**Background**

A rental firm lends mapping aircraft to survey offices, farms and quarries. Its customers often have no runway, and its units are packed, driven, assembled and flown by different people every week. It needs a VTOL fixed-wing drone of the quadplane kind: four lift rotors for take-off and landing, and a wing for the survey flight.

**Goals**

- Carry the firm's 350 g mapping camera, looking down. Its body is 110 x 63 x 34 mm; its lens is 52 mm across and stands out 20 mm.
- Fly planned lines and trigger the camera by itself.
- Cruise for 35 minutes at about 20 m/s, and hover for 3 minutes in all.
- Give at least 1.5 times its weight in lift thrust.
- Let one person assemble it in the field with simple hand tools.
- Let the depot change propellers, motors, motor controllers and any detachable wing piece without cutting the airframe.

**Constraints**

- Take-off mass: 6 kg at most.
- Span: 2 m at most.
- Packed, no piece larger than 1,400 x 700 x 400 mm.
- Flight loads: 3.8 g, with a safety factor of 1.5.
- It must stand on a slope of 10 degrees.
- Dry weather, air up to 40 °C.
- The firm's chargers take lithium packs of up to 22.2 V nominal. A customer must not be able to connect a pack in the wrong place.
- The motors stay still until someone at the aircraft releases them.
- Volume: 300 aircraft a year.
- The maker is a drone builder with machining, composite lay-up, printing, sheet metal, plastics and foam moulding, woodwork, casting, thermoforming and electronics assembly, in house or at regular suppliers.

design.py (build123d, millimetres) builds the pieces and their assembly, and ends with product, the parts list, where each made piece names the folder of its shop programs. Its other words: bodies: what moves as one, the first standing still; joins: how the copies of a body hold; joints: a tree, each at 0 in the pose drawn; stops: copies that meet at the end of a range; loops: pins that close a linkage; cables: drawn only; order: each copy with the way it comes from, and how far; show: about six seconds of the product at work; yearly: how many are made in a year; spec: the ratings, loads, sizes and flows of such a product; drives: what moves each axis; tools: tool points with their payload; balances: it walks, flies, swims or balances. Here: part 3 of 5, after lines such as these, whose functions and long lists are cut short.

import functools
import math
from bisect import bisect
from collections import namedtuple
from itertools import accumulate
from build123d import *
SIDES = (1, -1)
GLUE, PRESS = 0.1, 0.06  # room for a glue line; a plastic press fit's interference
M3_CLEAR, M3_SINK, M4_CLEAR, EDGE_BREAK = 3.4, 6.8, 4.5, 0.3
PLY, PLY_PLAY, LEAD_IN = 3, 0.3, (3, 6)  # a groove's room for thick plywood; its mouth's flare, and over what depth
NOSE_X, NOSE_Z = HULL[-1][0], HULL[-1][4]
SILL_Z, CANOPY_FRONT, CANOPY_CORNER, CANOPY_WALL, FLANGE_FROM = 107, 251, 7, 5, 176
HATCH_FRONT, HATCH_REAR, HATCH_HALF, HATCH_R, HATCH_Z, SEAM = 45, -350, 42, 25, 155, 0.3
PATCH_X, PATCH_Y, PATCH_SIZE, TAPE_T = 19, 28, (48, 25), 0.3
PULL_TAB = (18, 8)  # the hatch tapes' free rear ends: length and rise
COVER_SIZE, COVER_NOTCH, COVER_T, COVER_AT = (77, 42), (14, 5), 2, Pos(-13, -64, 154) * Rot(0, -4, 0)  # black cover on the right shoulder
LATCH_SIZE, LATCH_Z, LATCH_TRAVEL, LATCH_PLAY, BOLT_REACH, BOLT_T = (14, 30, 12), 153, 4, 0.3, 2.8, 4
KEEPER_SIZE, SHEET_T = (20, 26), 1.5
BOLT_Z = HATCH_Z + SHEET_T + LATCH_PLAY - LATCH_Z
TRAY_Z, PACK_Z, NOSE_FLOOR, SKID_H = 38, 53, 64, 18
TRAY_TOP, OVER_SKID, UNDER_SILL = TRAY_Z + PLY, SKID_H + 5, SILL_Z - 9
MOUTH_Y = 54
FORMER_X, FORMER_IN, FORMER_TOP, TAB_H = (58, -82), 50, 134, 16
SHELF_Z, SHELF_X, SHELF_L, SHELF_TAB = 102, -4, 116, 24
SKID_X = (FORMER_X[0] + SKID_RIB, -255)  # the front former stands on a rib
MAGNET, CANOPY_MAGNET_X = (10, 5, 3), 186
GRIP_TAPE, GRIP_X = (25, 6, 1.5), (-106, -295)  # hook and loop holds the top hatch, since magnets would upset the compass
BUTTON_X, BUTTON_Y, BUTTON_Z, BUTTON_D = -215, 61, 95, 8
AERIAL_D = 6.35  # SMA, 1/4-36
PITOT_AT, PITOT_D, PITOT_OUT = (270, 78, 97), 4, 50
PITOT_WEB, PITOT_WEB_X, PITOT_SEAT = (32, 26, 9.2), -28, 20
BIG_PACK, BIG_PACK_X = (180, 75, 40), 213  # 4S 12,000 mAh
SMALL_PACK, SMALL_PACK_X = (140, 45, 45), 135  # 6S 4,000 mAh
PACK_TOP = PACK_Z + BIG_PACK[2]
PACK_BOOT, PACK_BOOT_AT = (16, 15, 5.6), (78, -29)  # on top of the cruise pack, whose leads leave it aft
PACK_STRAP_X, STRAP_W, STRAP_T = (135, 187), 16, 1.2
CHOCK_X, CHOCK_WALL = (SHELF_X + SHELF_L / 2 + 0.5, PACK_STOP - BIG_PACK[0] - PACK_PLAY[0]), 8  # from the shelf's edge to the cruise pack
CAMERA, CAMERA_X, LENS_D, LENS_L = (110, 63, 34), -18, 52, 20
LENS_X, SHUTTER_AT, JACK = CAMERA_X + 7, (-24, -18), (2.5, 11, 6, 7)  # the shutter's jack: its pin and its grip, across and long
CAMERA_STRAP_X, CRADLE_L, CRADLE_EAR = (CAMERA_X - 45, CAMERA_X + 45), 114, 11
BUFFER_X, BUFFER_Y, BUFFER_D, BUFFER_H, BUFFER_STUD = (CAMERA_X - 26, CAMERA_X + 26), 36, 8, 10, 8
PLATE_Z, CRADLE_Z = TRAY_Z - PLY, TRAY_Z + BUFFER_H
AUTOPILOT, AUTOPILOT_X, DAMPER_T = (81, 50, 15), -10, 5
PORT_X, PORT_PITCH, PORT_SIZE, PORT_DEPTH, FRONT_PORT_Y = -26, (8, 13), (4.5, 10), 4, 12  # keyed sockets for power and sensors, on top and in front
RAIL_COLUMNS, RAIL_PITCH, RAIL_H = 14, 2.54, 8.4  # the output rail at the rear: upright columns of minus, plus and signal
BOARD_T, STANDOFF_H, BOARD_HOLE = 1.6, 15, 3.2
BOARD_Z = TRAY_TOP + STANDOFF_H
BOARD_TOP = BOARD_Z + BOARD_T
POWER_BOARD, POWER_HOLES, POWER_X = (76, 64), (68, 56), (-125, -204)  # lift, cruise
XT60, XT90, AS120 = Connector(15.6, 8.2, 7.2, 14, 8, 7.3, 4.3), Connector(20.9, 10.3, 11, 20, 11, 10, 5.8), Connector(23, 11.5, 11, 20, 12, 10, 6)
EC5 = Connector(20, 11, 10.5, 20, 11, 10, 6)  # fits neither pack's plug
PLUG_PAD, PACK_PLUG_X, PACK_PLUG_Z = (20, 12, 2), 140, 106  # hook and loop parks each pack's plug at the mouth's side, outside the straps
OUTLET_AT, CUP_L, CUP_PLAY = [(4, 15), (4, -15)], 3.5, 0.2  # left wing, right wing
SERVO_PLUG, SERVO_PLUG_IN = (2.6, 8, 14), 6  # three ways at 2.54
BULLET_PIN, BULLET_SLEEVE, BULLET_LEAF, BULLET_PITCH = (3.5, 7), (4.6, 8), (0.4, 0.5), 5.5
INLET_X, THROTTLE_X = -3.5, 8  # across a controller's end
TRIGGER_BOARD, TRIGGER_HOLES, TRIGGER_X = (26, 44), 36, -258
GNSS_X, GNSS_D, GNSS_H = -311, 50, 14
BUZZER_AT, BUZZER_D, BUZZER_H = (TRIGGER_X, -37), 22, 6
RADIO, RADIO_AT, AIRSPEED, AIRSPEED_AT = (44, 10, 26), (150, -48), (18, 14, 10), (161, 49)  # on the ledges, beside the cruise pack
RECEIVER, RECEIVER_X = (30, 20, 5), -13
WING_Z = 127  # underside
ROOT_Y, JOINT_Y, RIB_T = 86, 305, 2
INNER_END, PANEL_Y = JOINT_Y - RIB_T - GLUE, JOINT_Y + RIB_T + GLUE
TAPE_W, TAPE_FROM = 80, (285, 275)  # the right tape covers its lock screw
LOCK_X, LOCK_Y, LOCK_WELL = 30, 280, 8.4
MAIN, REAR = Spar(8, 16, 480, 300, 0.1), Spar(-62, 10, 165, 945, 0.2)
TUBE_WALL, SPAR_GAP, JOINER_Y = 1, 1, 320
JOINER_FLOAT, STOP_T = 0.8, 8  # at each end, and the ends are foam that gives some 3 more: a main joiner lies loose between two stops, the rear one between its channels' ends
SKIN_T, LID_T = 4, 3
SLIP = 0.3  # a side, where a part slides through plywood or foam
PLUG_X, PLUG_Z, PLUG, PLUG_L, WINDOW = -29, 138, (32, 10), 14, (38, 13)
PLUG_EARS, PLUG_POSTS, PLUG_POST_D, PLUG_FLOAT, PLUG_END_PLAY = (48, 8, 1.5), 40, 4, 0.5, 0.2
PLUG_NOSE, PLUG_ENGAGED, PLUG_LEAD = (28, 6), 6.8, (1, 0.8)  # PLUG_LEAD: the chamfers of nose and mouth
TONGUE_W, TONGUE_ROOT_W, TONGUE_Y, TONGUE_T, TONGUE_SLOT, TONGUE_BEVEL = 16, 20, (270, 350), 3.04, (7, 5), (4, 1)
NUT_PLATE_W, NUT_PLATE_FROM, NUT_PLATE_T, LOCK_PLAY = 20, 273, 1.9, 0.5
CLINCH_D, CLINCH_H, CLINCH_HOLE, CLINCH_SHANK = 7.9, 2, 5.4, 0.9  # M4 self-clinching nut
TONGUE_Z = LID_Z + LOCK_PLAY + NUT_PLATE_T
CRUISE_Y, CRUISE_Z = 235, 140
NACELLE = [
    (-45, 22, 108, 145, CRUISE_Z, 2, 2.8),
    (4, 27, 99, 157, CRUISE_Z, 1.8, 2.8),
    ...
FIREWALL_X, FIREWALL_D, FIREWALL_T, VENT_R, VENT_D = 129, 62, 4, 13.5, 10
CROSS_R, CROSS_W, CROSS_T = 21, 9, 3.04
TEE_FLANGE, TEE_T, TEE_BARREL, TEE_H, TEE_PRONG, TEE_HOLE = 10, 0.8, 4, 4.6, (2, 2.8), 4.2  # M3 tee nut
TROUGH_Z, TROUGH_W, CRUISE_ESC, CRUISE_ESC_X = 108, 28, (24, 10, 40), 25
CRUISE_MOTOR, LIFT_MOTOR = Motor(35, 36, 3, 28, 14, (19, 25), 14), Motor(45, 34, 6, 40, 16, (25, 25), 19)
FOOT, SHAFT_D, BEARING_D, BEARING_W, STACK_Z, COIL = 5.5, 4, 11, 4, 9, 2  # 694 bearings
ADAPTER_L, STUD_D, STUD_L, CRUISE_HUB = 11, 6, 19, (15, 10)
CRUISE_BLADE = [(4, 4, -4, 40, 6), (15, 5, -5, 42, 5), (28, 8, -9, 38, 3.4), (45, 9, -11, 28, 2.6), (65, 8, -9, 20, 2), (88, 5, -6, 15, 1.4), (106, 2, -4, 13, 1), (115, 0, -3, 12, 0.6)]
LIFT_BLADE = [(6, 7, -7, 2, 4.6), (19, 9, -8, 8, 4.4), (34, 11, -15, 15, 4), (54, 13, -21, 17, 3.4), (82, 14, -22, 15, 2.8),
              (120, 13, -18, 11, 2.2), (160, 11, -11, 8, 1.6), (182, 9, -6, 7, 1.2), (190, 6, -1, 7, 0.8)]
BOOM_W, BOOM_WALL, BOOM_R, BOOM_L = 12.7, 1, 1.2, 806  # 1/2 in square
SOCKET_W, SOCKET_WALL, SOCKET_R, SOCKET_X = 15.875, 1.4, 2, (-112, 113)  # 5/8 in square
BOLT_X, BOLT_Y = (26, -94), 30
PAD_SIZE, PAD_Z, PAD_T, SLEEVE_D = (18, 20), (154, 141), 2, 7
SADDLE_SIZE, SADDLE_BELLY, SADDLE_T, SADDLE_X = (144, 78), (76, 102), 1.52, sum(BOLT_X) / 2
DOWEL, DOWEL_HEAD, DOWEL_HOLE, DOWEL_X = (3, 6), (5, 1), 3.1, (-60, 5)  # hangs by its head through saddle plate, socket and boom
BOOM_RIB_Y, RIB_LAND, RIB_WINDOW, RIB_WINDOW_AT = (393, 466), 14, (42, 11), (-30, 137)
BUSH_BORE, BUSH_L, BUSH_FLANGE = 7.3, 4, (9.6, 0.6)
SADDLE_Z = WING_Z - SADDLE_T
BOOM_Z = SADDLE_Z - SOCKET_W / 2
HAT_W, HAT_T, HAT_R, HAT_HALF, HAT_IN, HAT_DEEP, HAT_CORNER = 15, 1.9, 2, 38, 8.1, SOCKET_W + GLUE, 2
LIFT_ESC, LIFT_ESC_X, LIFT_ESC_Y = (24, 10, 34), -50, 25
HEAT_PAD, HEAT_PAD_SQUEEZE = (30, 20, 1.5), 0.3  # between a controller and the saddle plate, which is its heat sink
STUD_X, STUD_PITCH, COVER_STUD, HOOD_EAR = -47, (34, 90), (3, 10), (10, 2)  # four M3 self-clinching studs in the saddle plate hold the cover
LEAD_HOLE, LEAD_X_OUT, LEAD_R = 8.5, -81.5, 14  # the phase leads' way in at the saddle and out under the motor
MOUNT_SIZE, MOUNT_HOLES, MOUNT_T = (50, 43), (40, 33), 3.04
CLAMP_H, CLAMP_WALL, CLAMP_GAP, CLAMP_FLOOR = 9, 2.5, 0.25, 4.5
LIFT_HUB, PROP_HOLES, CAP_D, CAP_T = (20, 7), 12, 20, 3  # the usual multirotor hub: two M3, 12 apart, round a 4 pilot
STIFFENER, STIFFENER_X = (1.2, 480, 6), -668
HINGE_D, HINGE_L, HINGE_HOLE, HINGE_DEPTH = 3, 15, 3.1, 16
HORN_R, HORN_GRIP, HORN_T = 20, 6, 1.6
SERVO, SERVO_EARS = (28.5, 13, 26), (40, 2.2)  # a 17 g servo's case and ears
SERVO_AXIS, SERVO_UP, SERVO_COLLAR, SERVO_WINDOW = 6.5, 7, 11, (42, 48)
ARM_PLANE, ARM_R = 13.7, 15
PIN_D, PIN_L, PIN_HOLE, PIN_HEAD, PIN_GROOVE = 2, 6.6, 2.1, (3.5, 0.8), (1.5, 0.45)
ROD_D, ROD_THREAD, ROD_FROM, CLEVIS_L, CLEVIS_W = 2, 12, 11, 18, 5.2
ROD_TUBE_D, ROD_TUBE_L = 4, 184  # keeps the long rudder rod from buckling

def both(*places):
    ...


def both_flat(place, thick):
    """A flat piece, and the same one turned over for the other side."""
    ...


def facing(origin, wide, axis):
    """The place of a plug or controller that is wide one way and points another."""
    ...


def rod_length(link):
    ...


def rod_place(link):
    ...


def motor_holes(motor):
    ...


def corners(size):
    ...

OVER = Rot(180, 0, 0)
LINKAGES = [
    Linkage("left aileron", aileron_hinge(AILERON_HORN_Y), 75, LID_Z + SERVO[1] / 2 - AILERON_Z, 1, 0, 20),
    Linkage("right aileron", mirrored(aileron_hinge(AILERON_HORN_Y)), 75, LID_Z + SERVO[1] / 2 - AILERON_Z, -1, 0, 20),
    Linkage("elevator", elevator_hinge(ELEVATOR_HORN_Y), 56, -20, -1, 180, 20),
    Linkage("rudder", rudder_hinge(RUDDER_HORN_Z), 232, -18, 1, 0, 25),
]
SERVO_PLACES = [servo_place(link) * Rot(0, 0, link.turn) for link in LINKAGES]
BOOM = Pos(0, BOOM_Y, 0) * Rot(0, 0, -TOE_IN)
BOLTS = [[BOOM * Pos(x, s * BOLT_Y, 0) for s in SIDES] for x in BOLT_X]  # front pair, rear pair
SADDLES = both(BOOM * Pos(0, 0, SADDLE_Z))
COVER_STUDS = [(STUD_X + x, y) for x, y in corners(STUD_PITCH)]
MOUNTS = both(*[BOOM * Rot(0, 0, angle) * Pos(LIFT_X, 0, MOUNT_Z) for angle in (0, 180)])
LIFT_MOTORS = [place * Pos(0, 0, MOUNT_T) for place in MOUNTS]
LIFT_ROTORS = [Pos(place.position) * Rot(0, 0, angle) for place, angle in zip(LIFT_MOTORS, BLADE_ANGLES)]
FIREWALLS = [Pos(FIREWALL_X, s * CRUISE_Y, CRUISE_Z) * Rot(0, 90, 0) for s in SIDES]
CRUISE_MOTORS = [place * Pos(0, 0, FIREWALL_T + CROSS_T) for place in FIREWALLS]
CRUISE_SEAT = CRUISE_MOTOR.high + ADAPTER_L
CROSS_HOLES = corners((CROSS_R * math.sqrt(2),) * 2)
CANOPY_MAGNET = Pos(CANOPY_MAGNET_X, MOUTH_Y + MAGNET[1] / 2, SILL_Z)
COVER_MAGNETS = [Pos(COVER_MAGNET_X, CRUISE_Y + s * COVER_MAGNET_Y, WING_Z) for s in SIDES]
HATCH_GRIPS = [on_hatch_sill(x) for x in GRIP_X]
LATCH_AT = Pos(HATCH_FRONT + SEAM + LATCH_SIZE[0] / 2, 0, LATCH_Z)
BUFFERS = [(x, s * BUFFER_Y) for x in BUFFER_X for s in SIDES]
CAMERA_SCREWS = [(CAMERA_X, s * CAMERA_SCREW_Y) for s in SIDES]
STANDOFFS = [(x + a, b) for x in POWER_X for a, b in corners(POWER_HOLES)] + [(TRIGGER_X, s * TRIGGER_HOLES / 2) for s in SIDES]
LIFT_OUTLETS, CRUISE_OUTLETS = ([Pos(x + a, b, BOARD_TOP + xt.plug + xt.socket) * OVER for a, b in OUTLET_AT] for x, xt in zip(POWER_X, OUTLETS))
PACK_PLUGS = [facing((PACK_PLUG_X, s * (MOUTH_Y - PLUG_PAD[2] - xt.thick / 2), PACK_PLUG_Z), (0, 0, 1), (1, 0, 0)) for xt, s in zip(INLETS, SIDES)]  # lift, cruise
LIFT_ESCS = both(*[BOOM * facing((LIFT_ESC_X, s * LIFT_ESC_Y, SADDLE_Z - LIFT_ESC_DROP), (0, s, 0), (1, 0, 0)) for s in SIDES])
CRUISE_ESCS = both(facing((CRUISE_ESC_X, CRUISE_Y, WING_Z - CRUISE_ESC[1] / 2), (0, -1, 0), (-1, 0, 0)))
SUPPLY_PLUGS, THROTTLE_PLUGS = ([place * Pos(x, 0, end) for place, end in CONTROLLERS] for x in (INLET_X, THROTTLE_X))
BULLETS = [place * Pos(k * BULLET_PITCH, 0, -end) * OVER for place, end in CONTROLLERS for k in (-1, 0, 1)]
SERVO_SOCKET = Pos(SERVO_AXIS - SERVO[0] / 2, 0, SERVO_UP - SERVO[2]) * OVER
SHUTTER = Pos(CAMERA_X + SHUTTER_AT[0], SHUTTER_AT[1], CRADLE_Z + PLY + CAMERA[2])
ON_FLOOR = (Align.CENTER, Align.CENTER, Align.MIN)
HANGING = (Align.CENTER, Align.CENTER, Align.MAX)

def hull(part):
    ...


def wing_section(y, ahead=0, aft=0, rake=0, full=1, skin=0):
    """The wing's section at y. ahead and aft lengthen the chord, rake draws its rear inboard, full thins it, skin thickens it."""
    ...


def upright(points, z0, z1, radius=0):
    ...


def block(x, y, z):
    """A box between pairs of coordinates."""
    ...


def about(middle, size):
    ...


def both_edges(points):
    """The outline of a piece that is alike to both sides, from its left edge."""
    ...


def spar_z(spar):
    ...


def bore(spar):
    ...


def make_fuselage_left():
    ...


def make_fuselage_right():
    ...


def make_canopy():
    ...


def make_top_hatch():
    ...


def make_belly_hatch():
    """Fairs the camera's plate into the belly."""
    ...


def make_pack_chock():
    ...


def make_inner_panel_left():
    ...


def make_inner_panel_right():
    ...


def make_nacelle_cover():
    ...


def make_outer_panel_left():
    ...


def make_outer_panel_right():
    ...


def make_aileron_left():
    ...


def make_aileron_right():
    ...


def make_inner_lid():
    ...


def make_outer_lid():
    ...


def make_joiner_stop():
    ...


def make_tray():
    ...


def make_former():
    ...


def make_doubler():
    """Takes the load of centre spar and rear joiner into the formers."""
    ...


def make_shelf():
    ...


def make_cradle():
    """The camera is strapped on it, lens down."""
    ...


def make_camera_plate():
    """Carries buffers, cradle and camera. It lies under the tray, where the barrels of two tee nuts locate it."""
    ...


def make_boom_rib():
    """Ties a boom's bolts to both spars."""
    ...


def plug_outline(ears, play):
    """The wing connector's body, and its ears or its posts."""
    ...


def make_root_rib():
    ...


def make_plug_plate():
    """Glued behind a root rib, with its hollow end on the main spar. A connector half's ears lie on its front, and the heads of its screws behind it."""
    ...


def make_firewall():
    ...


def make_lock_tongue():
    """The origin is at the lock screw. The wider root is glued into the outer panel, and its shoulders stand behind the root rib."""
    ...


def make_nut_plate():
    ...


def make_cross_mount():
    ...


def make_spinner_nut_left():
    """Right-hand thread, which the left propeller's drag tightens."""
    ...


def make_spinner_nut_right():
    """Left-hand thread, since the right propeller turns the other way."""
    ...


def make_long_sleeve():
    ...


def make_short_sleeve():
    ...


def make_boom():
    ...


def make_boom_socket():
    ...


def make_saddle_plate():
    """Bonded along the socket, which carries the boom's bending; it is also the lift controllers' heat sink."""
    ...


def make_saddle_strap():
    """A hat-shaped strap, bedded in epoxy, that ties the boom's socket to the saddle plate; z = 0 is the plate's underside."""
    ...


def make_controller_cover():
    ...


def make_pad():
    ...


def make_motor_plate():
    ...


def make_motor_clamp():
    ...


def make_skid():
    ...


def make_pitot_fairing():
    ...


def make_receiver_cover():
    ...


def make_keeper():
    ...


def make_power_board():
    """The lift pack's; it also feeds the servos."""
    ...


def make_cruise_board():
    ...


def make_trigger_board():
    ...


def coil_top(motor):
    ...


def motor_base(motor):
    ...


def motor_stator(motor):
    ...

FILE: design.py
def motor_windings(motor):
    inner, outer = motor.stator / 10 + 5.3, motor.stator / 2 - 1.9
    with BuildPart() as coil:
        with BuildSketch(Plane.YZ.offset(inner)) as first:
            SlotOverall(motor.stack + 2 * COIL, inner * 0.48, rotation=90)
        with BuildSketch(Plane.YZ.offset(outer)) as last:
            SlotOverall(motor.stack + 2 * COIL, outer * 0.42, rotation=90)
        loft(ruled=True)
        Box(motor.stator, motor.stator / 16, motor.stack, mode=Mode.SUBTRACT)
    with BuildPart() as windings:
        with Locations((0, 0, STACK_Z + motor.stack / 2)), PolarLocations(0, 12):
            add(coil.part)
        with BuildSketch(Plane.XY.offset(STACK_Z - COIL - 0.5)):
            Circle(inner + 1.5)  # the links from coil to coil
            Circle(inner - 0.5, mode=Mode.SUBTRACT)
        extrude(amount=1.5)
    return windings.part


def motor_bell(motor):
    rim, top, under = motor.bell / 2, motor.high, coil_top(motor) + 0.5
    with BuildPart() as bell:
        with BuildSketch(Plane.XZ):
            Polygon((rim - 1, FOOT + 0.7), (rim, FOOT + 0.7), (rim, top - motor.cone), (motor.seat / 2, top - 1), (motor.seat / 2, top), (SHAFT_D / 2, top), (SHAFT_D / 2, under),
                    (motor.seat / 2 - 0.5, under), (motor.seat / 2 - 0.5, top - 3), (rim - 1, top - motor.cone - 1.6), align=None)
        revolve(axis=Axis.Z)
        with BuildSketch(Plane.XY.offset(top - motor.cone - 2)):
            Circle(rim - 1.5)
            Circle(motor.seat / 2 + 1, mode=Mode.SUBTRACT)
            with PolarLocations(rim / 2, 6, 30):
                Rectangle(rim, 3.6, mode=Mode.SUBTRACT)  # six spokes
            fillet(vertices(), 1)
        extrude(amount=motor.cone + 2, mode=Mode.SUBTRACT)
        with BuildSketch(Plane.XY.offset(STACK_Z)):
            Circle(rim - 0.5)
            Circle(motor.stator / 2 + 0.25, mode=Mode.SUBTRACT)
            with PolarLocations(rim / 2, 14):
                Rectangle(rim + 1, 1.2, mode=Mode.SUBTRACT)  # fourteen magnets
        extrude(amount=motor.stack)
    return bell.part


def motor_shaft(length):
    with BuildPart() as shaft:
        with Locations((0, 0, 0.2)):
            Cylinder(SHAFT_D / 2, length - 0.2, align=ON_FLOOR)
        with Locations((0, 0, 1.1)):
            Cylinder(3.4, 0.6)  # circlip
    return shaft.part


def make_motor_bearing():
    with BuildPart() as bearing:
        Cylinder(BEARING_D / 2, BEARING_W, align=ON_FLOOR)
        Hole(SHAFT_D / 2 + 0.02)
        with BuildSketch(Plane.XY, Plane.XY.offset(BEARING_W - 0.2)):
            Circle(BEARING_D / 2 - 0.9)  # shields
            Circle(SHAFT_D / 2 + 0.9, mode=Mode.SUBTRACT)
        extrude(amount=0.2, mode=Mode.SUBTRACT)
    return bearing.part


def make_lift_motor_base():
    return motor_base(LIFT_MOTOR)


def make_lift_motor_stator():
    return motor_stator(LIFT_MOTOR)


def make_lift_motor_windings():
    return motor_windings(LIFT_MOTOR)


def make_lift_motor_bell():
    with BuildPart() as bell:
        add(motor_bell(LIFT_MOTOR))
        with Locations([(s * PROP_HOLES / 2, 0, LIFT_MOTOR.high) for s in SIDES]):
            Hole(1.5, 8)
    return bell.part


def make_lift_motor_shaft():
    with BuildPart() as shaft:
        add(motor_shaft(LIFT_MOTOR.high + 5))
        chamfer(shaft.edges().group_by(Axis.Z)[-1], 0.4)
    return shaft.part


def make_cruise_motor_base():
    return motor_base(CRUISE_MOTOR)


def make_cruise_motor_stator():
    return motor_stator(CRUISE_MOTOR)


def make_cruise_motor_windings():
    return motor_windings(CRUISE_MOTOR)


def make_cruise_motor_bell():
    return motor_bell(CRUISE_MOTOR)


def make_cruise_motor_shaft():
    with BuildPart() as shaft:
        add(motor_shaft(CRUISE_SEAT))
        with Locations((0, 0, CRUISE_MOTOR.high)):
            Cylinder(CRUISE_MOTOR.seat / 2, ADAPTER_L, align=ON_FLOOR)  # propeller adapter
            Cylinder(STUD_D / 2, ADAPTER_L + STUD_L, align=ON_FLOOR)
        chamfer(shaft.edges().group_by(Axis.Z)[-1], 0.5)
    return shaft.part


# ---------------------------------------------------------------- Bought: propellers; hand 1 turns anticlockwise about +z
def propeller(rows, hand, hub, bore_d, screws=()):
    sections = []
    for r, lead, trail, pitch, thick in rows:
        slope, up = math.tan(math.radians(pitch)), Vector(0, -hand * math.sin(math.radians(pitch)), math.cos(math.radians(pitch)))
        a, b = Vector(r, hand * lead, lead * slope + hub[1] / 2), Vector(r, hand * trail, trail * slope + hub[1] / 2)
        sections.append(Wire([Edge.make_spline([a, a + (b - a) * 0.1 + up * thick * side * 0.65, a + (b - a) * 0.4 + up * thick * side, b], parameters=[0, 1, 2.5, 5]) for side in (0.6, -0.4)]))
    blade = Solid.make_loft(sections)
    with BuildPart() as prop:
        Cylinder(hub[0] / 2, hub[1], align=ON_FLOOR)
        with PolarLocations(0, 2):
            add(blade)
        Cylinder(bore_d / 2, 3 * hub[1], mode=Mode.SUBTRACT)
        for x in screws:
            with Locations((x, 0)):
                Cylinder(1.6, 3 * hub[1], mode=Mode.SUBTRACT)
    return prop.part


def make_lift_propeller_ccw():
    return propeller(LIFT_BLADE, 1, LIFT_HUB, SHAFT_D + 0.05, about(0, PROP_HOLES))


def make_lift_propeller_cw():
    return propeller(LIFT_BLADE, -1, LIFT_HUB, SHAFT_D + 0.05, about(0, PROP_HOLES))


def make_cruise_propeller_left():
    return propeller(CRUISE_BLADE, 1, CRUISE_HUB, STUD_D + 0.1)


def make_cruise_propeller_right():
    return propeller(CRUISE_BLADE, -1, CRUISE_HUB, STUD_D + 0.1)


# ---------------------------------------------------------------- Bought: servos, hinges, clevises, latch
def make_servo_case():
    """The ears' underside is z = 0, and the output's axis is z."""
    with BuildPart() as case:
        with Locations((SERVO_AXIS - SERVO[0] / 2, 0, SERVO_UP)):
            Box(*SERVO, align=HANGING)
        fillet(case.edges().filter_by(Axis.Z), 0.8)
        with BuildSketch():
            with Locations((SERVO_AXIS - SERVO[0] / 2, 0)):
                RectangleRounded(SERVO_EARS[0], SERVO[1] - 1, 1)
                with GridLocations(SERVO_EARS[0] - 5, 0, 2, 1):
                    Circle(1, mode=Mode.SUBTRACT)
        extrude(amount=SERVO_EARS[1])
        with BuildSketch(Plane.XY.offset(SERVO_UP)):
            Circle(SERVO[1] / 2 - 0.5)
            with Locations((-7.5, 0)):
                Circle(3.5)
        extrude(amount=SERVO_COLLAR - SERVO_UP)
        with Locations((0, 0, SERVO_COLLAR)):
            Hole(2.45, 5)
        add(SERVO_SOCKET * servo_plug_room(), mode=Mode.SUBTRACT)
    return case.part


def make_servo_output():
    with BuildPart() as output:
        with BuildSketch(Plane.XY.offset(ARM_PLANE)):
            Polygon((-2.8, 0), (2.8, 0), (2.4, ARM_R), (-2.4, ARM_R), align=None)
            with Locations((0, ARM_R)):
                Circle(2.4)
                Circle(PIN_HOLE / 2, mode=Mode.SUBTRACT)
        extrude(amount=HORN_T / 2, both=True)
        with Locations((0, 0, ARM_PLANE + HORN_T / 2)):
            Cylinder(3.5, 3.2, align=HANGING)
            Cylinder(2.4, ARM_PLANE + HORN_T / 2 - SERVO_COLLAR + 4.9, align=HANGING)
            Cylinder(2, 1, align=ON_FLOOR)  # the arm's screw
    return output.part

def make_hinge_fork():
    with BuildPart() as fork:
        Sphere(HINGE_D / 2, rotation=(0, 90, 0))
        Cylinder(HINGE_D / 2, HINGE_L, rotation=(0, 90, 0), align=ON_FLOOR)
        Box(HINGE_D + 0.2, 1.1, HINGE_D + 1, mode=Mode.SUBTRACT)
        Cylinder(0.45, 2, rotation=(90, 0, 0))  # pin
    return fork.part


def make_hinge_tongue():
    with BuildPart() as tongue:
        with BuildSketch(Plane.XZ):
            Circle(1.3)
            Rectangle(2, 2, align=(Align.MAX, Align.CENTER))
            Circle(0.49, mode=Mode.SUBTRACT)
        extrude(amount=0.5, both=True)
        with BuildSketch(Plane.YZ.offset(-HINGE_L)):
            Circle(HINGE_D / 2)
        extrude(amount=HINGE_L - HINGE_D / 2 - 0.1)
    return tongue.part


def make_clevis():
    with BuildPart() as clevis:
        with BuildSketch(Plane.XZ):
            Circle(2.3)
            Rectangle(8.5, 4.6, align=(Align.MIN, Align.CENTER))
            Circle(PIN_D / 2 + 0.02, mode=Mode.SUBTRACT)
        extrude(amount=CLEVIS_W / 2, both=True)
        Box(13, HORN_T + 0.3, 6, mode=Mode.SUBTRACT)
        with BuildSketch(Plane.YZ.offset(8.5)):
            Circle(2.1)
            Circle(ROD_D / 2, mode=Mode.SUBTRACT)
        extrude(amount=CLEVIS_L - 8.5)
    return clevis.part


def make_latch_case():
    with BuildPart() as case:
        Box(*LATCH_SIZE, align=ON_FLOOR)
        fillet(case.edges().filter_by(Axis.Z), 1)
        add(block((-5, 3), about(0, 14.2), (BOLT_Z - 0.05, LATCH_SIZE[2])), mode=Mode.SUBTRACT)
        add(block((-8, 0), about(0, 14.2), (BOLT_Z - 0.05, BOLT_Z + BOLT_T + 0.15)), mode=Mode.SUBTRACT)
    return case.part


def make_latch_bolt():
    """Sprung aft. Its nose slopes over all that stands out of the case, so the hatch's keeper pushes it back and snaps under it."""
    low, tip = BOLT_Z, -LATCH_SIZE[0] / 2 - BOLT_REACH
    with BuildPart() as bolt:
        with BuildSketch(Plane.XZ):
            Polygon((tip, low), (-1, low), (-1, LATCH_SIZE[2] + 1), (-5, LATCH_SIZE[2] + 1), (-5, low + BOLT_T), (tip + BOLT_REACH, low + BOLT_T), (tip, low + 0.4), align=None)
        extrude(amount=7, both=True)
    return bolt.part


# ---------------------------------------------------------------- Bought: fibre stock, tape, straps, plugs
def carbon_tube(outside, length, ground_off=0):
    with BuildPart() as tube:
        with BuildSketch(Plane.XZ):
            Circle((outside - ground_off) / 2)
            Circle(outside / 2 - TUBE_WALL, mode=Mode.SUBTRACT)
        extrude(amount=length / 2, both=True)
        chamfer(tube.edges().filter_by(GeomType.CIRCLE), 0.3)
    return tube.part


def make_rod_tube():
    with BuildPart() as tube:
        with BuildSketch(Plane.YZ):
            Circle(ROD_TUBE_D / 2)
            Circle((ROD_D + GLUE) / 2, mode=Mode.SUBTRACT)
        extrude(amount=ROD_TUBE_L / 2, both=True)
    return tube.part


def make_main_joiner():
    return carbon_tube(bore(MAIN), MAIN.joiner_length, MAIN.play)


def make_rear_joiner():
    return carbon_tube(bore(REAR), REAR.joiner_length, REAR.play)


def make_centre_spar():
    return carbon_tube(MAIN.d, 2 * JOINT_Y - SPAR_GAP)


def make_main_spar():
    return carbon_tube(MAIN.d, MAIN.length)


def make_rear_spar():
    return carbon_tube(REAR.d, REAR.length)


def make_tail_stiffener():
    with BuildPart() as strip:
        Box(*STIFFENER)
    return strip.part


def joint_tape(start):
    stations = (start, PANEL_Y, start + TAPE_W)
    with BuildPart() as tape:
        add(Solid.make_loft([wing_section(y, skin=TAPE_T + GLUE) for y in stations], ruled=True))
        add(Solid.make_loft([wing_section(y + k - 1, skin=GLUE / 2) for k, y in enumerate(stations)], ruled=True), mode=Mode.SUBTRACT)
    return tape.part


def make_joint_tape_left():
    return joint_tape(TAPE_FROM[0])


def make_joint_tape_right():
    with BuildPart() as tape:
        mirror(joint_tape(TAPE_FROM[1]), about=Plane.XZ)
        add(upright(both_edges([(x, wide + 1) for x, wide, *_ in NACELLE]), 100, 180).translate((0, -CRUISE_Y, 0)), mode=Mode.SUBTRACT)
    return tape.part


@functools.cache
def make_hatch_tape_left():
    """Stuck down at the front; its rear end is folded on itself and stands up as a pull tab."""
    (rear, front), (free, rise) = about(PATCH_X, PATCH_SIZE[0]), PULL_TAB
    with BuildPart() as tape:
        add(block((rear + free, front), about(PATCH_Y, PATCH_SIZE[1]), (HATCH_Z - 10, 180)))
        add(hull("whole").translate((0, 0, TAPE_T + GLUE / 2)), mode=Mode.INTERSECT)
        add(hull("whole").translate((0, 0, GLUE / 2)), mode=Mode.SUBTRACT)
        add(Solid.extrude(tape.faces().sort_by(Axis.X)[0], (-free, 0, rise)))
    return tape.part


def make_hatch_tape_right():
    with BuildPart() as tape:
        mirror(make_hatch_tape_left(), about=Plane.XZ)
    return tape.part


def strap(half):
    """A closed hook-and-loop strap round the outline that these (y, z) points give for the left side."""
    with BuildPart() as band:
        with BuildSketch(Plane.YZ):
            inner = Polygon(*half, *[(-y, z) for y, z in half[::-1]], align=None)
            offset(amount=STRAP_T)
            add(inner, mode=Mode.SUBTRACT)
        extrude(amount=STRAP_W / 2, both=True)
    return band.part


def make_pack_strap():
    """Round the tray, the chock's rim and both packs."""
    return strap([(BIG_PACK[1] / 2, TRAY_Z - PACK_Z), (BIG_PACK[1] / 2, BIG_PACK[2] + CHOCK_WALL), (SMALL_PACK[1] / 2, BIG_PACK[2] + SMALL_PACK[2])])


def make_plug_pad():
    return case(PLUG_PAD, 0.3)


def make_camera_strap():
    return strap([(CAMERA[1] / 2, -PLY), (CAMERA[1] / 2, CAMERA[2])])


def make_boom_plug():
    inside = BOOM_W - 2 * BOOM_WALL
    with BuildPart() as plug:
        with BuildSketch(Plane.YZ):
            RectangleRounded(BOOM_W, BOOM_W, BOOM_R)
        extrude(amount=3)
        fillet(plug.edges().group_by(Axis.X)[-1], 1)
        with BuildSketch(Plane.YZ):
            RectangleRounded(inside - 2, inside - 2, 0.5)
        extrude(amount=-10)
        with BuildSketch(*[Plane.YZ.offset(-x) for x in (2.5, 5, 7.5)]):
            RectangleRounded(inside + PRESS, inside + PRESS, 0.8)  # ribs, as they lie folded in the tube
        extrude(amount=-0.9)
    return plug.part


def make_lead_bush():
    with BuildPart() as bush:
        Cylinder((LEAD_HOLE - GLUE) / 2, BUSH_L, align=HANGING)
        chamfer(bush.edges().group_by(Axis.Z)[0], EDGE_BREAK)
        Cylinder(BUSH_FLANGE[0] / 2, BUSH_FLANGE[1], align=ON_FLOOR)
        Hole(BUSH_BORE / 2)
    return bush.part


def connector_half():
    """z = 0 is the joint, and the leads leave toward +z. The tapped posts are longer than the plug plate is thick, so that tight screws leave it free."""
    with BuildPart() as half:
        with BuildSketch(Plane.XY.offset(RIB_T)):
            add(plug_outline(PLUG_EARS[:2], 0))
        extrude(amount=-PLUG_EARS[2])
        with Locations((0, 0, RIB_T)):
            Box(*PLUG, PLUG_L - RIB_T, align=ON_FLOOR)
            with GridLocations(PLUG_POSTS, 0, 2, 1):
                Cylinder(PLUG_POST_D / 2, PLY + PLUG_END_PLAY, align=ON_FLOOR)
                Hole(1.5)  # M3
    return half.part


def make_wing_socket():
    face = RIB_T - PLUG_EARS[2]
    with BuildPart() as socket:
        add(connector_half())
        with BuildSketch(Plane.XY.offset(face)):
            Trapezoid(PLUG_NOSE[0] + 0.3, PLUG_NOSE[1] + 0.2, 75)  # keyed
        extrude(amount=PLUG_ENGAGED + 0.5, mode=Mode.SUBTRACT)
        chamfer(socket.faces().sort_by(Axis.Z)[0].inner_wires().sort_by(SortBy.LENGTH)[-1].edges(), PLUG_LEAD[1])
    return socket.part


def make_wing_plug():
    face = RIB_T - PLUG_EARS[2]
    with BuildPart() as plug:
        add(connector_half())
        with BuildSketch(Plane.XY.offset(face)):
            Trapezoid(*PLUG_NOSE, 75)
        extrude(amount=-PLUG_ENGAGED - 2 * face)
        chamfer(plug.edges().group_by(Axis.Z)[0], PLUG_LEAD[0])
    return plug.part


def xt_outline(xt, shrink):
    with BuildSketch() as outline:
        Rectangle(xt.wide - 2 * shrink, xt.thick - 2 * shrink)
        chamfer(outline.vertices().group_by(Axis.X)[0], 2.4 - 0.6 * shrink)  # keyed
    return outline.sketch


def xt_socket(xt):
    with BuildPart() as socket:
        extrude(xt_outline(xt, 0), xt.socket)
        extrude(xt_outline(xt, 0.8).moved(Pos(0, 0, xt.socket)), -xt.deep - 0.2, mode=Mode.SUBTRACT)
        with GridLocations(xt.pitch, 0, 2, 1):
            Cylinder(xt.cup / 2, CUP_L, align=HANGING)
    return socket.part


def xt_plug(xt):
    with BuildPart() as plug:
        extrude(xt_outline(xt, 0), xt.plug)
        extrude(xt_outline(xt, 0.8 - PRESS / 2), -xt.deep)
        with Locations((0, 0, xt.plug)), GridLocations(xt.pitch, 0, 2, 1):
            Cylinder(xt.cup / 2, CUP_L, align=ON_FLOOR)
    return plug.part


def make_xt60_socket():
    return xt_socket(XT60)


def make_xt60_plug():
    return xt_plug(XT60)


def make_xt90_socket():
    return xt_socket(XT90)


def make_xt90_plug():
    return xt_plug(XT90)


def make_ec5_socket():
    return xt_socket(EC5)


def make_ec5_plug():
    return xt_plug(EC5)


def make_as120_socket():
    return xt_socket(AS120)


def make_as120_plug():
    return xt_plug(AS120)


def servo_plug_shell(shrink, low, high):
    with BuildPart() as shell:
        with BuildSketch(Plane.XY.offset(low)):
            Rectangle(SERVO_PLUG[0] - shrink, SERVO_PLUG[1] - shrink)
            chamfer(vertices().group_by(Axis.X)[0], 0.8)  # keyed
        extrude(amount=high - low)
    return shell.part


def servo_plug_room():
    return servo_plug_shell(PRESS, -SERVO_PLUG_IN, 0)


def make_servo_plug():
    return servo_plug_shell(0, -SERVO_PLUG_IN, SERVO_PLUG[2] - SERVO_PLUG_IN)


def round_plug(pin_d, pin_l, grip_d, grip_l):
    with BuildPart() as plug:
        Cylinder((pin_d + PRESS) / 2, pin_l, align=HANGING)
        chamfer(plug.edges().group_by(Axis.Z)[0], 0.5)
        Cylinder(grip_d / 2, grip_l, align=ON_FLOOR)
    return plug.part


def make_bullet_plug():
    """A hollow pin, slit into four sprung leaves."""
    (pin_d, pin_l), (wall, slit) = BULLET_PIN, BULLET_LEAF
    with BuildPart() as plug:
        add(round_plug(*BULLET_PIN, *BULLET_SLEEVE))
        with BuildSketch():
            Circle(pin_d / 2 - wall)
            for angle in (0, 90):
                Rectangle(2 * pin_d, slit, rotation=angle)
        extrude(amount=-pin_l, mode=Mode.SUBTRACT)
    return plug.part


def make_shutter_plug():
    return round_plug(*JACK)


# ---------------------------------------------------------------- Bought: packs, camera and electronics
def case(size, radius=1.5):
    with BuildPart() as unit:
        Box(*size, align=ON_FLOOR)
        fillet(unit.edges().filter_by(Axis.Z), radius)
    return unit.part


def pack(size):
    with BuildPart() as cells:
        Box(*size, align=ON_FLOOR)
        fillet(cells.edges().filter_by(Axis.Y), 4)
    return cells.part


def make_cruise_pack():
    with BuildPart() as cells:
        add(pack(BIG_PACK))
        with Locations((*PACK_BOOT_AT, BIG_PACK[2])):
            add(case(PACK_BOOT))
    return cells.part


def make_lift_pack():
    return pack(SMALL_PACK)


def make_camera():
    with BuildPart() as camera:
        add(case(CAMERA, 5))
        with Locations((LENS_X - CAMERA_X, 0, 0)):
            Cylinder(LENS_D / 2, LENS_L, align=HANGING)
            with Locations((0, 0, -LENS_L)):
                Cone(LENS_D / 2 - 6, 10, 3, align=ON_FLOOR, mode=Mode.SUBTRACT)
        with Locations((*SHUTTER_AT, CAMERA[2])):
            Hole(JACK[0] / 2, JACK[1] + 0.5)
    return camera.part


def make_autopilot():
    with BuildPart() as unit:
        add(case(AUTOPILOT, 6))
        with Locations((PORT_X - AUTOPILOT_X, 0, AUTOPILOT[2])), GridLocations(*PORT_PITCH, 3, 3):
            Box(*PORT_SIZE, 2 * PORT_DEPTH, mode=Mode.SUBTRACT)  # keyed sockets
        with Locations([Pos(AUTOPILOT[0] / 2, s * FRONT_PORT_Y, AUTOPILOT[2] / 2) * Rot(0, 90, 0) for s in SIDES]):
            Box(*PORT_SIZE, 2 * PORT_DEPTH, mode=Mode.SUBTRACT)
        with Locations((-AUTOPILOT[0] / 2, 0, AUTOPILOT[2] / 2)):
            Box(2 * PORT_DEPTH, RAIL_COLUMNS * RAIL_PITCH + 2 * SLIP, RAIL_H, mode=Mode.SUBTRACT)  # output rail
    return unit.part


def make_autopilot_pad():
    return case((AUTOPILOT[0] - 6, AUTOPILOT[1] - 6, DAMPER_T))


def make_satellite_receiver():
    with BuildPart() as puck:
        Cylinder(GNSS_D / 2, GNSS_H, align=ON_FLOOR)
        fillet(puck.edges().group_by(Axis.Z)[-1], 5)
    return puck.part


def make_buzzer():
    with BuildPart() as buzzer:
        Cylinder(BUZZER_D / 2, BUZZER_H, align=ON_FLOOR)
        with Locations((0, 0, BUZZER_H)):
            Hole(1.5, 2)
    return buzzer.part


def make_safety_button():
    with BuildPart() as button:
        Cylinder(BUTTON_D / 2, 16, align=HANGING)
        Cylinder(BUTTON_D / 2 + 1.8, 1.5, align=ON_FLOOR)
        Cylinder(BUTTON_D / 2 - 1, 3, align=ON_FLOOR)
    return button.part


def make_telemetry_radio():
    return case(RADIO)


def make_airspeed_sensor():
    return case(AIRSPEED)


def make_receiver():
    return case(RECEIVER)


def controller(size):
    """Supply and throttle plug into the end toward +z, the three phases into the other."""
    end = size[2] / 2
    with BuildPart() as unit:
        Box(*size)
        fillet(unit.edges().filter_by(Axis.Z), 1.5)
        extrude(xt_outline(XT60, 0.8).moved(Pos(INLET_X, 0, end)), -XT60.deep - 0.2, mode=Mode.SUBTRACT)
        add(Pos(THROTTLE_X, 0, end) * servo_plug_room(), mode=Mode.SUBTRACT)
        with Locations((0, 0, -end)), GridLocations(BULLET_PITCH, 0, 3, 1):
            Cylinder(BULLET_PIN[0] / 2, BULLET_PIN[1] + 0.5, align=ON_FLOOR, mode=Mode.SUBTRACT)
    return unit.part


def make_lift_controller():
    return controller(LIFT_ESC)


def make_heat_pad():
    return case(HEAT_PAD, 0.3)


def make_cruise_controller():
    return controller(CRUISE_ESC)


def make_aerial_socket():
    with BuildPart() as socket:
        with BuildSketch():
            RegularPolygon(4, 6, major_radius=False)
        extrude(amount=2.5)
        with Locations((0, 0, 8)):
            Cylinder(AERIAL_D / 2, 24, align=HANGING)
            Hole(2.3, 2)
    return socket.part


def make_pitot_probe():
    with BuildPart() as probe:
        with BuildSketch(Plane.YZ.offset(-PITOT_SEAT)):
            Circle(PITOT_D / 2)
        extrude(amount=PITOT_SEAT + PITOT_OUT)
        fillet(probe.edges().group_by(Axis.X)[-1], 1.2)
        with BuildSketch(Plane.YZ.offset(PITOT_OUT)):
            Circle(0.5)
        extrude(amount=-8, mode=Mode.SUBTRACT)
        with BuildSketch(Plane.YZ.offset(-PITOT_SEAT)):
            with GridLocations(0, 2.4, 1, 2):
                Circle(0.7)  # total and static nipples
        extrude(amount=-3)
    return probe.part


def make_magnet():
    return case(MAGNET, 0.3)


def make_grip_tape():
    return case(GRIP_TAPE, 0.3)


def make_buffer():
    with BuildPart() as mount:
        Cylinder(BUFFER_D / 2, BUFFER_H, align=ON_FLOOR)
        with Locations((0, 0, BUFFER_H / 2)):
            Cylinder(1.5, BUFFER_H + 2 * BUFFER_STUD)
    return mount.part


# ---------------------------------------------------------------- Bought: fasteners
def screw(d, length, head, key=0):
    """head: (radius, height) points from the shank outward and over the top; key: across the flats of its socket."""
    with BuildPart() as bolt:
        with BuildSketch(Plane.XZ):
            Polygon((0, -length), (d / 2 - 0.12 * d, -length), (d / 2, 0.12 * d - length), *head, (0, head[-1][1]), align=None)
        revolve(axis=Axis.Z)
        with BuildSketch(Plane.XY.offset(head[-1][1])):
            if key:
                RegularPolygon(key / 2, 6, major_radius=False)
            else:
                Rectangle(d, 0.5)
                Rectangle(0.5, d)
        extrude(amount=-1.1, mode=Mode.SUBTRACT)
    return bolt.part


def button_screw(d, length):
    with BuildPart() as bolt:
        add(screw(d, length, [(d / 2, 0), (0.95 * d, 0), (0.95 * d, 0.55 * d)], {3: 2, 4: 2.5}[d]))
        fillet(bolt.edges().filter_by(GeomType.CIRCLE).group_by(Axis.Z)[-1], 0.46 * d)
    return bolt.part


def countersunk_screw(length):
    return screw(3, length, [(1.5, -1.86), (3.36, 0)], 2)


def make_long_bolt():
    return button_screw(4, 40)


def make_short_bolt():
    return button_screw(4, 30)


def make_lock_screw():
    return button_screw(4, 8)


def make_tray_screw():
    return button_screw(3, 10)


def flanged_screw(length):
    return screw(3, length, [(1.5, 0), (3.45, 0), (3.45, 0.7), (2.6, 0.7), (1.4, 1.65)], 2)


def make_camera_screw():
    return flanged_screw(10)


def make_plug_screw():
    return flanged_screw(4)


def make_dowel():
    with BuildPart() as pin:
        Cylinder(DOWEL[0] / 2, DOWEL[1], align=HANGING)
        chamfer(pin.edges().group_by(Axis.Z)[0], 0.5)
        Cylinder(DOWEL_HEAD[0] / 2, DOWEL_HEAD[1], align=ON_FLOOR)
    return pin.part


def make_cover_stud():
    """Its head lies flush in the sheet's far face, z = 0."""
    with BuildPart() as stud:
        Cylinder(COVER_STUD[0] / 2, COVER_STUD[1], align=ON_FLOOR)
        chamfer(stud.edges().group_by(Axis.Z)[-1], 0.36)
    return stud.part


def make_clinch_nut():
    with BuildPart() as nut:
        Cylinder(CLINCH_D / 2, CLINCH_H, align=ON_FLOOR)
        Cylinder(CLINCH_HOLE / 2, CLINCH_SHANK, align=HANGING)
        Hole(2)
    return nut.part


def make_board_screw():
    return button_screw(3, 8)


def cap_screw(length):
    return screw(3, length, [(1.5, 0), (2.75, 0), (2.75, 2.7), (2.5, 3)], 2.5)


def make_clamp_screw():
    return cap_screw(14)


def make_firewall_screw():
    return cap_screw(8)


def make_motor_screw():
    return countersunk_screw(8)


def make_propeller_screw():
    return countersunk_screw(16)


def make_horn_screw():
    return screw(2.2, 13, [(1.1, 0), (2.1, 0), (2.1, 1.06), (1.4, 1.83)])


def hexagon(d, flats, high):
    with BuildPart() as nut:
        with BuildSketch():
            RegularPolygon(flats / 2, 6, major_radius=False)
            Circle(d / 2, mode=Mode.SUBTRACT)
        extrude(amount=high)
    return nut.part


def lock_nut(d, flats):
    with BuildPart() as nut:
        add(hexagon(d, flats, 0.8 * d))
        with Locations((0, 0, 0.8 * d)):
            Cone(0.47 * flats, 0.4 * flats, 0.2 * d + 1, align=ON_FLOOR)
        Hole(d / 2)
    return nut.part


def make_lock_nut():
    return lock_nut(3, 5.5)


def make_saddle_nut():
    return lock_nut(4, 7)


def make_jam_nut():
    return hexagon(ROD_D, 4, 1.6)


def make_standoff():
    return hexagon(3, 5.5, STANDOFF_H)


def washer(bore_d, outside, thick):
    with BuildPart() as ring:
        Cylinder(outside / 2, thick, align=ON_FLOOR)
        Hole(bore_d / 2)
    return ring.part


def make_tee_nut():
    """The flange lies on the wood at z = 0; barrel and prongs point to -z."""
    rim, (wide, long) = TEE_FLANGE / 2 - 0.3, TEE_PRONG
    with BuildPart() as prong:
        with BuildSketch(Plane.XZ):
            Polygon((rim - wide, 0), (rim, 0), (rim - 0.5, -long), align=None)
        extrude(amount=TEE_T / 2, both=True)
    with BuildPart() as nut:
        Cylinder(TEE_FLANGE / 2, TEE_T, align=ON_FLOOR)
        Cylinder(TEE_BARREL / 2, TEE_H - TEE_T, align=HANGING)
        with PolarLocations(0, 4):
            add(prong.part)
        Hole(1.5)
    return nut.part


def make_propeller_washer():
    return washer(6.4, 12, 1.6)


def make_clevis_pin():
    with BuildPart() as pin:
        Cylinder(PIN_D / 2, PIN_L, align=HANGING)
        chamfer(pin.edges().group_by(Axis.Z)[0], 0.2)
        Cylinder(PIN_HEAD[0] / 2, PIN_HEAD[1], align=ON_FLOOR)
        with BuildSketch(Plane.XY.offset(-CLEVIS_W)):
            Circle(PIN_D)
            Circle(PIN_GROOVE[0] / 2, mode=Mode.SUBTRACT)
        extrude(amount=-PIN_GROOVE[1], mode=Mode.SUBTRACT)
    return pin.part


def make_pin_clip():
    with BuildPart() as clip:
        add(washer(PIN_GROOVE[0], 4, 0.4))
        Box(3, 1.28, 1, align=(Align.MIN, Align.CENTER, Align.CENTER), mode=Mode.SUBTRACT)
    return clip.part


# ---------------------------------------------------------------- Assembly
def each(piece, places):
    return [place * piece for place in places]


def on(places, *offsets):
    return [place * offset for place in places for offset in offsets]


def at(points, z, turn=Rot(0, 0, 0)):
    return [Pos(x, y, z) * turn for x, y in points]


ON_EDGE = Rot(90, 0, 0)  # a flat piece standing along the aircraft, its thickness toward -y
CLEVISES = [place for link in LINKAGES for place in (rod_place(link), rod_place(link) * Pos(rod_length(link), 0, 0) * Rot(0, 0, 180))]
SADDLE_BOLTS = [place * Pos(0, 0, z) for pair, z in zip(BOLTS, PAD_Z) for place in pair]
LOCK = Pos(LOCK_X, LOCK_Y, TONGUE_Z)
PINS = [rod_place(link) * Pos(x, 0, 0) * Rot(-90 * link.hand, 0, 0) * Rot(0, 0, -90 * link.hand) * Pos(0, 0, CLEVIS_W / 2) for link in LINKAGES for x in (0, rod_length(link))]
WING_SOCKETS, WING_PLUGS = ([facing((PLUG_X, s * JOINT_Y, PLUG_Z), (-s * out, 0, 0), (0, s * out, 0)) for s in SIDES] for out in (-1, 1))
RIB_BACKS = [(s * (JOINT_Y + out * RIB_T), s * out) for s in SIDES for out in (-1, 1)]  # y and way of each root rib's back: left inner, left outer, right inner, right outer
SPINNER_AT = Pos(0, 0, CRUISE_SEAT + CRUISE_HUB[1] + 1.6)
RECEIVER_AT = COVER_AT * Pos(RECEIVER_X, -6, -RECEIVER[2])
JOINER_STOPS = [Pos(MAIN.x, JOINER_Y + s * (MAIN.joiner_length / 2 + JOINER_FLOAT), spar_z(MAIN)) * Rot(-90 * s, 0, 0) for s in SIDES]  # in the main spar, in the centre spar

if __name__ == "__main__":
    assembly = Compound(children=[
        Location() * make_fuselage_left(),  # Fuselage left-1
        Location() * make_fuselage_right(),  # Fuselage right-1
        Location() * make_canopy(),  # Canopy-1
        Location() * make_top_hatch(),  # Top hatch-1
        Location() * make_hatch_tape_left(),  # Hatch tape left-1
        Location() * make_hatch_tape_right(),  # Hatch tape right-1
        *each(make_magnet(), on(both(CANOPY_MAGNET), Pos(0, 0, -MAGNET[2]))),  # Sill magnet
        *each(make_magnet(), both(CANOPY_MAGNET)),  # Canopy magnet
        *each(make_grip_tape(), on(both(*HATCH_GRIPS), Pos(0, 0, -GRIP_TAPE[2]))),  # Hook tape
        *each(make_grip_tape(), both(*HATCH_GRIPS)),  # Loop tape
        Pos(HATCH_FRONT - KEEPER_SIZE[0] / 2, 0, HATCH_Z) * make_keeper(),  # Keeper-1
        LATCH_AT * make_latch_case(),  # Latch case-1
        LATCH_AT * make_latch_bolt(),  # Latch bolt-1
        COVER_AT * make_receiver_cover(),  # Receiver cover-1
        *each(make_skid(), [Pos(x, 0, 0) for x in SKID_X]),  # Skid
        Pos(PITOT_AT) * make_pitot_fairing(),  # Pitot fairing-1
        Pos(PITOT_AT) * make_pitot_probe(),  # Pitot probe-1
        Pos(NOSE_X, 0, NOSE_Z) * Rot(0, 90, 0) * make_aerial_socket(),  # Aerial socket-1
        Pos(0, 0, TRAY_Z) * make_tray(),  # Tray-1
        *each(make_former(), [Plane.YZ.offset(x - PLY / 2).location for x in FORMER_X]),  # Former
        *each(make_doubler(), [Pos(0, y, 0) * ON_EDGE for y in (FORMER_IN + PLY, -FORMER_IN)]),  # Doubler
        Pos(SHELF_X, 0, SHELF_Z) * make_shelf(),  # Shelf-1
        Pos(0, 0, CRADLE_Z) * make_cradle(),  # Cradle-1
        Pos(0, 0, PLATE_Z) * make_camera_plate(),  # Camera plate-1
        Location() * make_belly_hatch(),  # Belly hatch-1
        *each(make_camera_screw(), at(CAMERA_SCREWS, PLATE_Z, OVER)),  # Camera screw
        *each(make_buffer(), at(BUFFERS, TRAY_Z)),  # Buffer
        *each(make_lock_nut(), at(BUFFERS, PLATE_Z, OVER) + at(BUFFERS, CRADLE_Z + PLY)),  # Buffer nut
        Pos(CAMERA_X, 0, CRADLE_Z + PLY) * make_camera(),  # Camera-1
        SHUTTER * make_shutter_plug(),  # Shutter plug-1
        *each(make_camera_strap(), [Pos(x, 0, CRADLE_Z + PLY) for x in CAMERA_STRAP_X]),  # Camera strap
        Pos(BIG_PACK_X, 0, PACK_Z) * make_cruise_pack(),  # Cruise pack-1
        Location() * make_pack_chock(),  # Pack chock-1
        Pos(SMALL_PACK_X, 0, PACK_TOP) * make_lift_pack(),  # Lift pack-1
        *each(make_pack_strap(), [Pos(x, 0, PACK_Z) for x in PACK_STRAP_X]),  # Pack strap
        Pos(POWER_X[0], 0, BOARD_Z) * make_power_board(),  # Power board-1
        Pos(POWER_X[1], 0, BOARD_Z) * make_cruise_board(),  # Cruise board-1
        Pos(TRIGGER_X, 0, BOARD_Z) * make_trigger_board(),  # Trigger board-1
        *each(make_xt60_socket(), CRUISE_OUTLETS),  # XT60 socket
        *each(make_xt60_plug(), on(CRUISE_OUTLETS, Pos(0, 0, XT60.socket)) + SUPPLY_PLUGS),  # XT60 plug
        *each(make_ec5_socket(), LIFT_OUTLETS),  # EC5 socket
        *each(make_ec5_plug(), on(LIFT_OUTLETS, Pos(0, 0, EC5.socket))),  # EC5 plug
        PACK_PLUGS[1] * make_xt90_socket(),  # XT90 socket-1
        PACK_PLUGS[1] * Pos(0, 0, XT90.socket) * make_xt90_plug(),  # XT90 plug-1
        PACK_PLUGS[0] * make_as120_socket(),  # AS120 socket-1
        PACK_PLUGS[0] * Pos(0, 0, AS120.socket) * make_as120_plug(),  # AS120 plug-1
        *each(make_servo_plug(), THROTTLE_PLUGS + on(SERVO_PLACES, SERVO_SOCKET)),  # Servo plug
        *each(make_bullet_plug(), BULLETS),  # Bullet plug
        *each(make_plug_pad(), both(Pos(PACK_PLUG_X + PLUG_PAD[0] / 2, MOUTH_Y, SILL_Z - PLUG_PAD[1] / 2) * ON_EDGE)),  # Plug pad
        *each(make_standoff(), at(STANDOFFS, TRAY_TOP)),  # Standoff
        *each(make_tray_screw(), at(STANDOFFS, TRAY_Z, OVER)),  # Tray screw
        *each(make_board_screw(), at(STANDOFFS, BOARD_TOP)),  # Board screw
        Pos(AUTOPILOT_X, 0, SHELF_Z + PLY) * make_autopilot_pad(),  # Autopilot pad-1
        Pos(AUTOPILOT_X, 0, SHELF_Z + PLY + DAMPER_T) * make_autopilot(),  # Autopilot-1
        Pos(GNSS_X, 0, TRAY_TOP) * make_satellite_receiver(),  # Satellite receiver-1
        Pos(*BUZZER_AT, TRAY_TOP) * make_buzzer(),  # Buzzer-1
        Pos(BUTTON_X, BUTTON_Y, BUTTON_Z) * Rot(-90, 0, 0) * make_safety_button(),  # Safety button-1
        Pos(*RADIO_AT, PACK_Z) * make_telemetry_radio(),  # Telemetry radio-1
        Pos(*AIRSPEED_AT, PACK_Z) * make_airspeed_sensor(),  # Airspeed sensor-1
        RECEIVER_AT * make_receiver(),  # Receiver-1
        Pos(MAIN.x, 0, spar_z(MAIN)) * make_centre_spar(),  # Centre spar-1
        *each(make_main_joiner(), both(Pos(MAIN.x, JOINER_Y, spar_z(MAIN)))),  # Main joiner
        *each(make_joiner_stop(), both(*JOINER_STOPS)),  # Joiner stop
        Pos(REAR.x, 0, spar_z(REAR)) * make_rear_joiner(),  # Rear joiner-1
        Location() * make_inner_panel_left(),  # Inner panel left-1
        Location() * make_inner_panel_right(),  # Inner panel right-1
        *each(make_inner_lid(), both_flat(Pos(0, 0, WING_Z), LID_T)),  # Inner lid
        *each(make_nacelle_cover(), both(Pos(0, CRUISE_Y, 0))),  # Nacelle cover
        *each(make_magnet(), both(*COVER_MAGNETS)),  # Lid magnet
        *each(make_magnet(), on(both(*COVER_MAGNETS), Pos(0, 0, -MAGNET[2]))),  # Cover magnet
        *each(make_root_rib(), [Pos(0, max(y, y - back * RIB_T), 0) * ON_EDGE for y, back in RIB_BACKS]),  # Root rib
        *each(make_plug_plate(), [Pos(0, max(y, y + back * PLY), 0) * ON_EDGE for y, back in RIB_BACKS]),  # Plug plate
        *each(make_wing_socket(), WING_SOCKETS),  # Wing socket
        *each(make_wing_plug(), WING_PLUGS),  # Wing plug
        *each(make_plug_screw(), on(WING_SOCKETS + WING_PLUGS, *[Pos(x, 0, RIB_T + PLY + PLUG_END_PLAY) for x in about(0, PLUG_POSTS)])),  # Plug screw
        *each(make_firewall(), FIREWALLS),  # Firewall
        *each(make_cross_mount(), on(FIREWALLS, Pos(0, 0, FIREWALL_T))),  # Cross mount
        *each(make_firewall_screw(), on(CRUISE_MOTORS, *at(CROSS_HOLES, 0))),  # Firewall screw
        *each(make_tee_nut(), on(FIREWALLS, *at(CROSS_HOLES, 0, OVER)) + at(CAMERA_SCREWS, TRAY_TOP, Rot(0, 0, 45))),  # Tee nut
        *each(make_motor_screw(), on(CRUISE_MOTORS, *at(motor_holes(CRUISE_MOTOR), -CROSS_T, OVER))),  # Cruise motor screw
        *each(make_cruise_motor_base(), CRUISE_MOTORS),  # Cruise motor base
        *each(make_cruise_motor_stator(), CRUISE_MOTORS),  # Cruise motor stator
        *each(make_cruise_motor_windings(), CRUISE_MOTORS),  # Cruise motor windings
        *each(make_motor_bearing(), on(CRUISE_MOTORS, Pos(0, 0, 1.5), Pos(0, 0, coil_top(CRUISE_MOTOR) - BEARING_W))),  # Cruise motor bearing
        *each(make_cruise_motor_bell(), CRUISE_MOTORS),  # Cruise motor bell
        *each(make_cruise_motor_shaft(), CRUISE_MOTORS),  # Cruise motor shaft

        CRUISE_MOTORS[0] * Pos(0, 0, CRUISE_SEAT) * Rot(0, 0, 93) * make_cruise_propeller_left(),  # Cruise propeller left-1
        CRUISE_MOTORS[1] * Pos(0, 0, CRUISE_SEAT) * Rot(0, 0, 88) * make_cruise_propeller_right(),  # Cruise propeller right-1
        *each(make_propeller_washer(), on(CRUISE_MOTORS, Pos(0, 0, CRUISE_SEAT + CRUISE_HUB[1]))),  # Propeller washer
        CRUISE_MOTORS[0] * SPINNER_AT * make_spinner_nut_left(),  # Spinner nut left-1
        CRUISE_MOTORS[1] * SPINNER_AT * make_spinner_nut_right(),  # Spinner nut right-1
        *each(make_cruise_controller(), CRUISE_ESCS),  # Cruise controller
        Location() * make_outer_panel_left(),  # Outer panel left-1
        Location() * make_outer_panel_right(),  # Outer panel right-1
        *each(make_outer_lid(), both_flat(Pos(0, 0, WING_Z), LID_T)),  # Outer lid
        *each(make_main_spar(), both(Pos(MAIN.x, JOINT_Y + (SPAR_GAP + MAIN.length) / 2, spar_z(MAIN)))),  # Main spar
        *each(make_rear_spar(), both(Pos(REAR.x, PANEL_Y + REAR.length / 2, spar_z(REAR)))),  # Rear spar
        *each(make_boom_rib(), [Pos(0, s * y + PLY / 2, 0) * ON_EDGE for s in SIDES for y in BOOM_RIB_Y]),  # Boom rib
        *each(make_lock_tongue(), both_flat(LOCK, TONGUE_T)),  # Lock tongue
        *each(make_lock_screw(), both(LOCK * Pos(0, 0, TONGUE_T))),  # Lock screw
        *each(make_nut_plate(), both_flat(LOCK * Pos(0, 0, -NUT_PLATE_T), NUT_PLATE_T)),  # Nut plate
        *each(make_clinch_nut(), both(LOCK * Pos(0, 0, -NUT_PLATE_T) * OVER)),  # Clinch nut
        Location() * make_joint_tape_left(),  # Joint tape left-1
        Location() * make_joint_tape_right(),  # Joint tape right-1
        Location() * make_aileron_left(),  # Aileron left-1
        Location() * make_aileron_right(),  # Aileron right-1
        *each(make_long_sleeve(), both(*on(BOLTS[0], Pos(0, 0, WING_Z)))),  # Long sleeve
        *each(make_short_sleeve(), both(*on(BOLTS[1], Pos(0, 0, WING_Z)))),  # Short sleeve
        *each(make_pad(), both(*SADDLE_BOLTS)),  # Pad
        *each(make_long_bolt(), both(*on(SADDLE_BOLTS[:2], Pos(0, 0, PAD_T)))),  # Long bolt
        *each(make_short_bolt(), both(*on(SADDLE_BOLTS[2:], Pos(0, 0, PAD_T)))),  # Short bolt
        *each(make_saddle_nut(), both(*on(BOLTS[0] + BOLTS[1], Pos(0, 0, SADDLE_Z - HAT_T) * OVER))),  # Saddle nut
        *each(make_saddle_plate(), SADDLES),  # Saddle plate
        *each(make_saddle_strap(), both(*[BOOM * Pos(x, 0, SADDLE_Z) for x in BOLT_X])),  # Saddle strap
        *each(make_boom_socket(), both(BOOM * Pos(0, 0, BOOM_Z))),  # Boom socket
        *each(make_boom(), both(BOOM * Pos(0, 0, BOOM_Z))),  # Boom
        *each(make_boom_plug(), both(*[BOOM * Rot(0, 0, angle) * Pos(BOOM_L / 2, 0, BOOM_Z) for angle in (0, 180)])),  # Boom plug
        *each(make_dowel(), on(SADDLES, *[Pos(x, 0, SADDLE_T) for x in DOWEL_X])),  # Dowel
        *each(make_lift_controller(), LIFT_ESCS),  # Lift controller
        *each(make_heat_pad(), both(*[SADDLES[0] * Pos(LIFT_ESC_X, s * LIFT_ESC_Y, -HEAT_PAD[2]) for s in SIDES])),  # Heat pad
        *each(make_controller_cover(), SADDLES),  # Controller cover
        *each(make_cover_stud(), on(SADDLES, *at(COVER_STUDS, SADDLE_T, OVER))),  # Cover stud
        *each(make_lock_nut(), on(SADDLES, *at(COVER_STUDS, -HOOD_EAR[1], OVER))),  # Cover nut
        *each(make_motor_plate(), MOUNTS),  # Motor plate
        *each(make_lead_bush(), both(*[BOOM * Pos(LEAD_X_OUT, s * SOCKET_W / 2, BOOM_Z) * Rot(-90 * s, 0, 0) for s in SIDES])),  # Socket bush
        *each(make_lead_bush(), on(LIFT_MOTORS, Pos(-LEAD_R, 0, 0))),  # Motor bush
        *each(make_motor_clamp(), on(MOUNTS, Pos(0, 0, -CLAMP_GAP))),  # Motor clamp
        *each(make_clamp_screw(), on(LIFT_MOTORS, *at(corners(MOUNT_HOLES), 0))),  # Clamp screw
        *each(make_lock_nut(), on(MOUNTS, *at(corners(MOUNT_HOLES), -CLAMP_GAP - CLAMP_FLOOR, OVER))),  # Clamp nut
        *each(make_motor_screw(), on(MOUNTS, *at(motor_holes(LIFT_MOTOR), 0, OVER))),  # Lift motor screw
        *each(make_lift_motor_base(), LIFT_MOTORS),  # Lift motor base
        *each(make_lift_motor_stator(), LIFT_MOTORS),  # Lift motor stator
        *each(make_lift_motor_windings(), LIFT_MOTORS),  # Lift motor windings
        *each(make_motor_bearing(), on(LIFT_MOTORS, Pos(0, 0, 1.5), Pos(0, 0, coil_top(LIFT_MOTOR) - BEARING_W))),  # Lift motor bearing
        *each(make_lift_motor_bell(), LIFT_ROTORS),  # Lift motor bell
        *each(make_lift_motor_shaft(), LIFT_ROTORS),  # Lift motor shaft
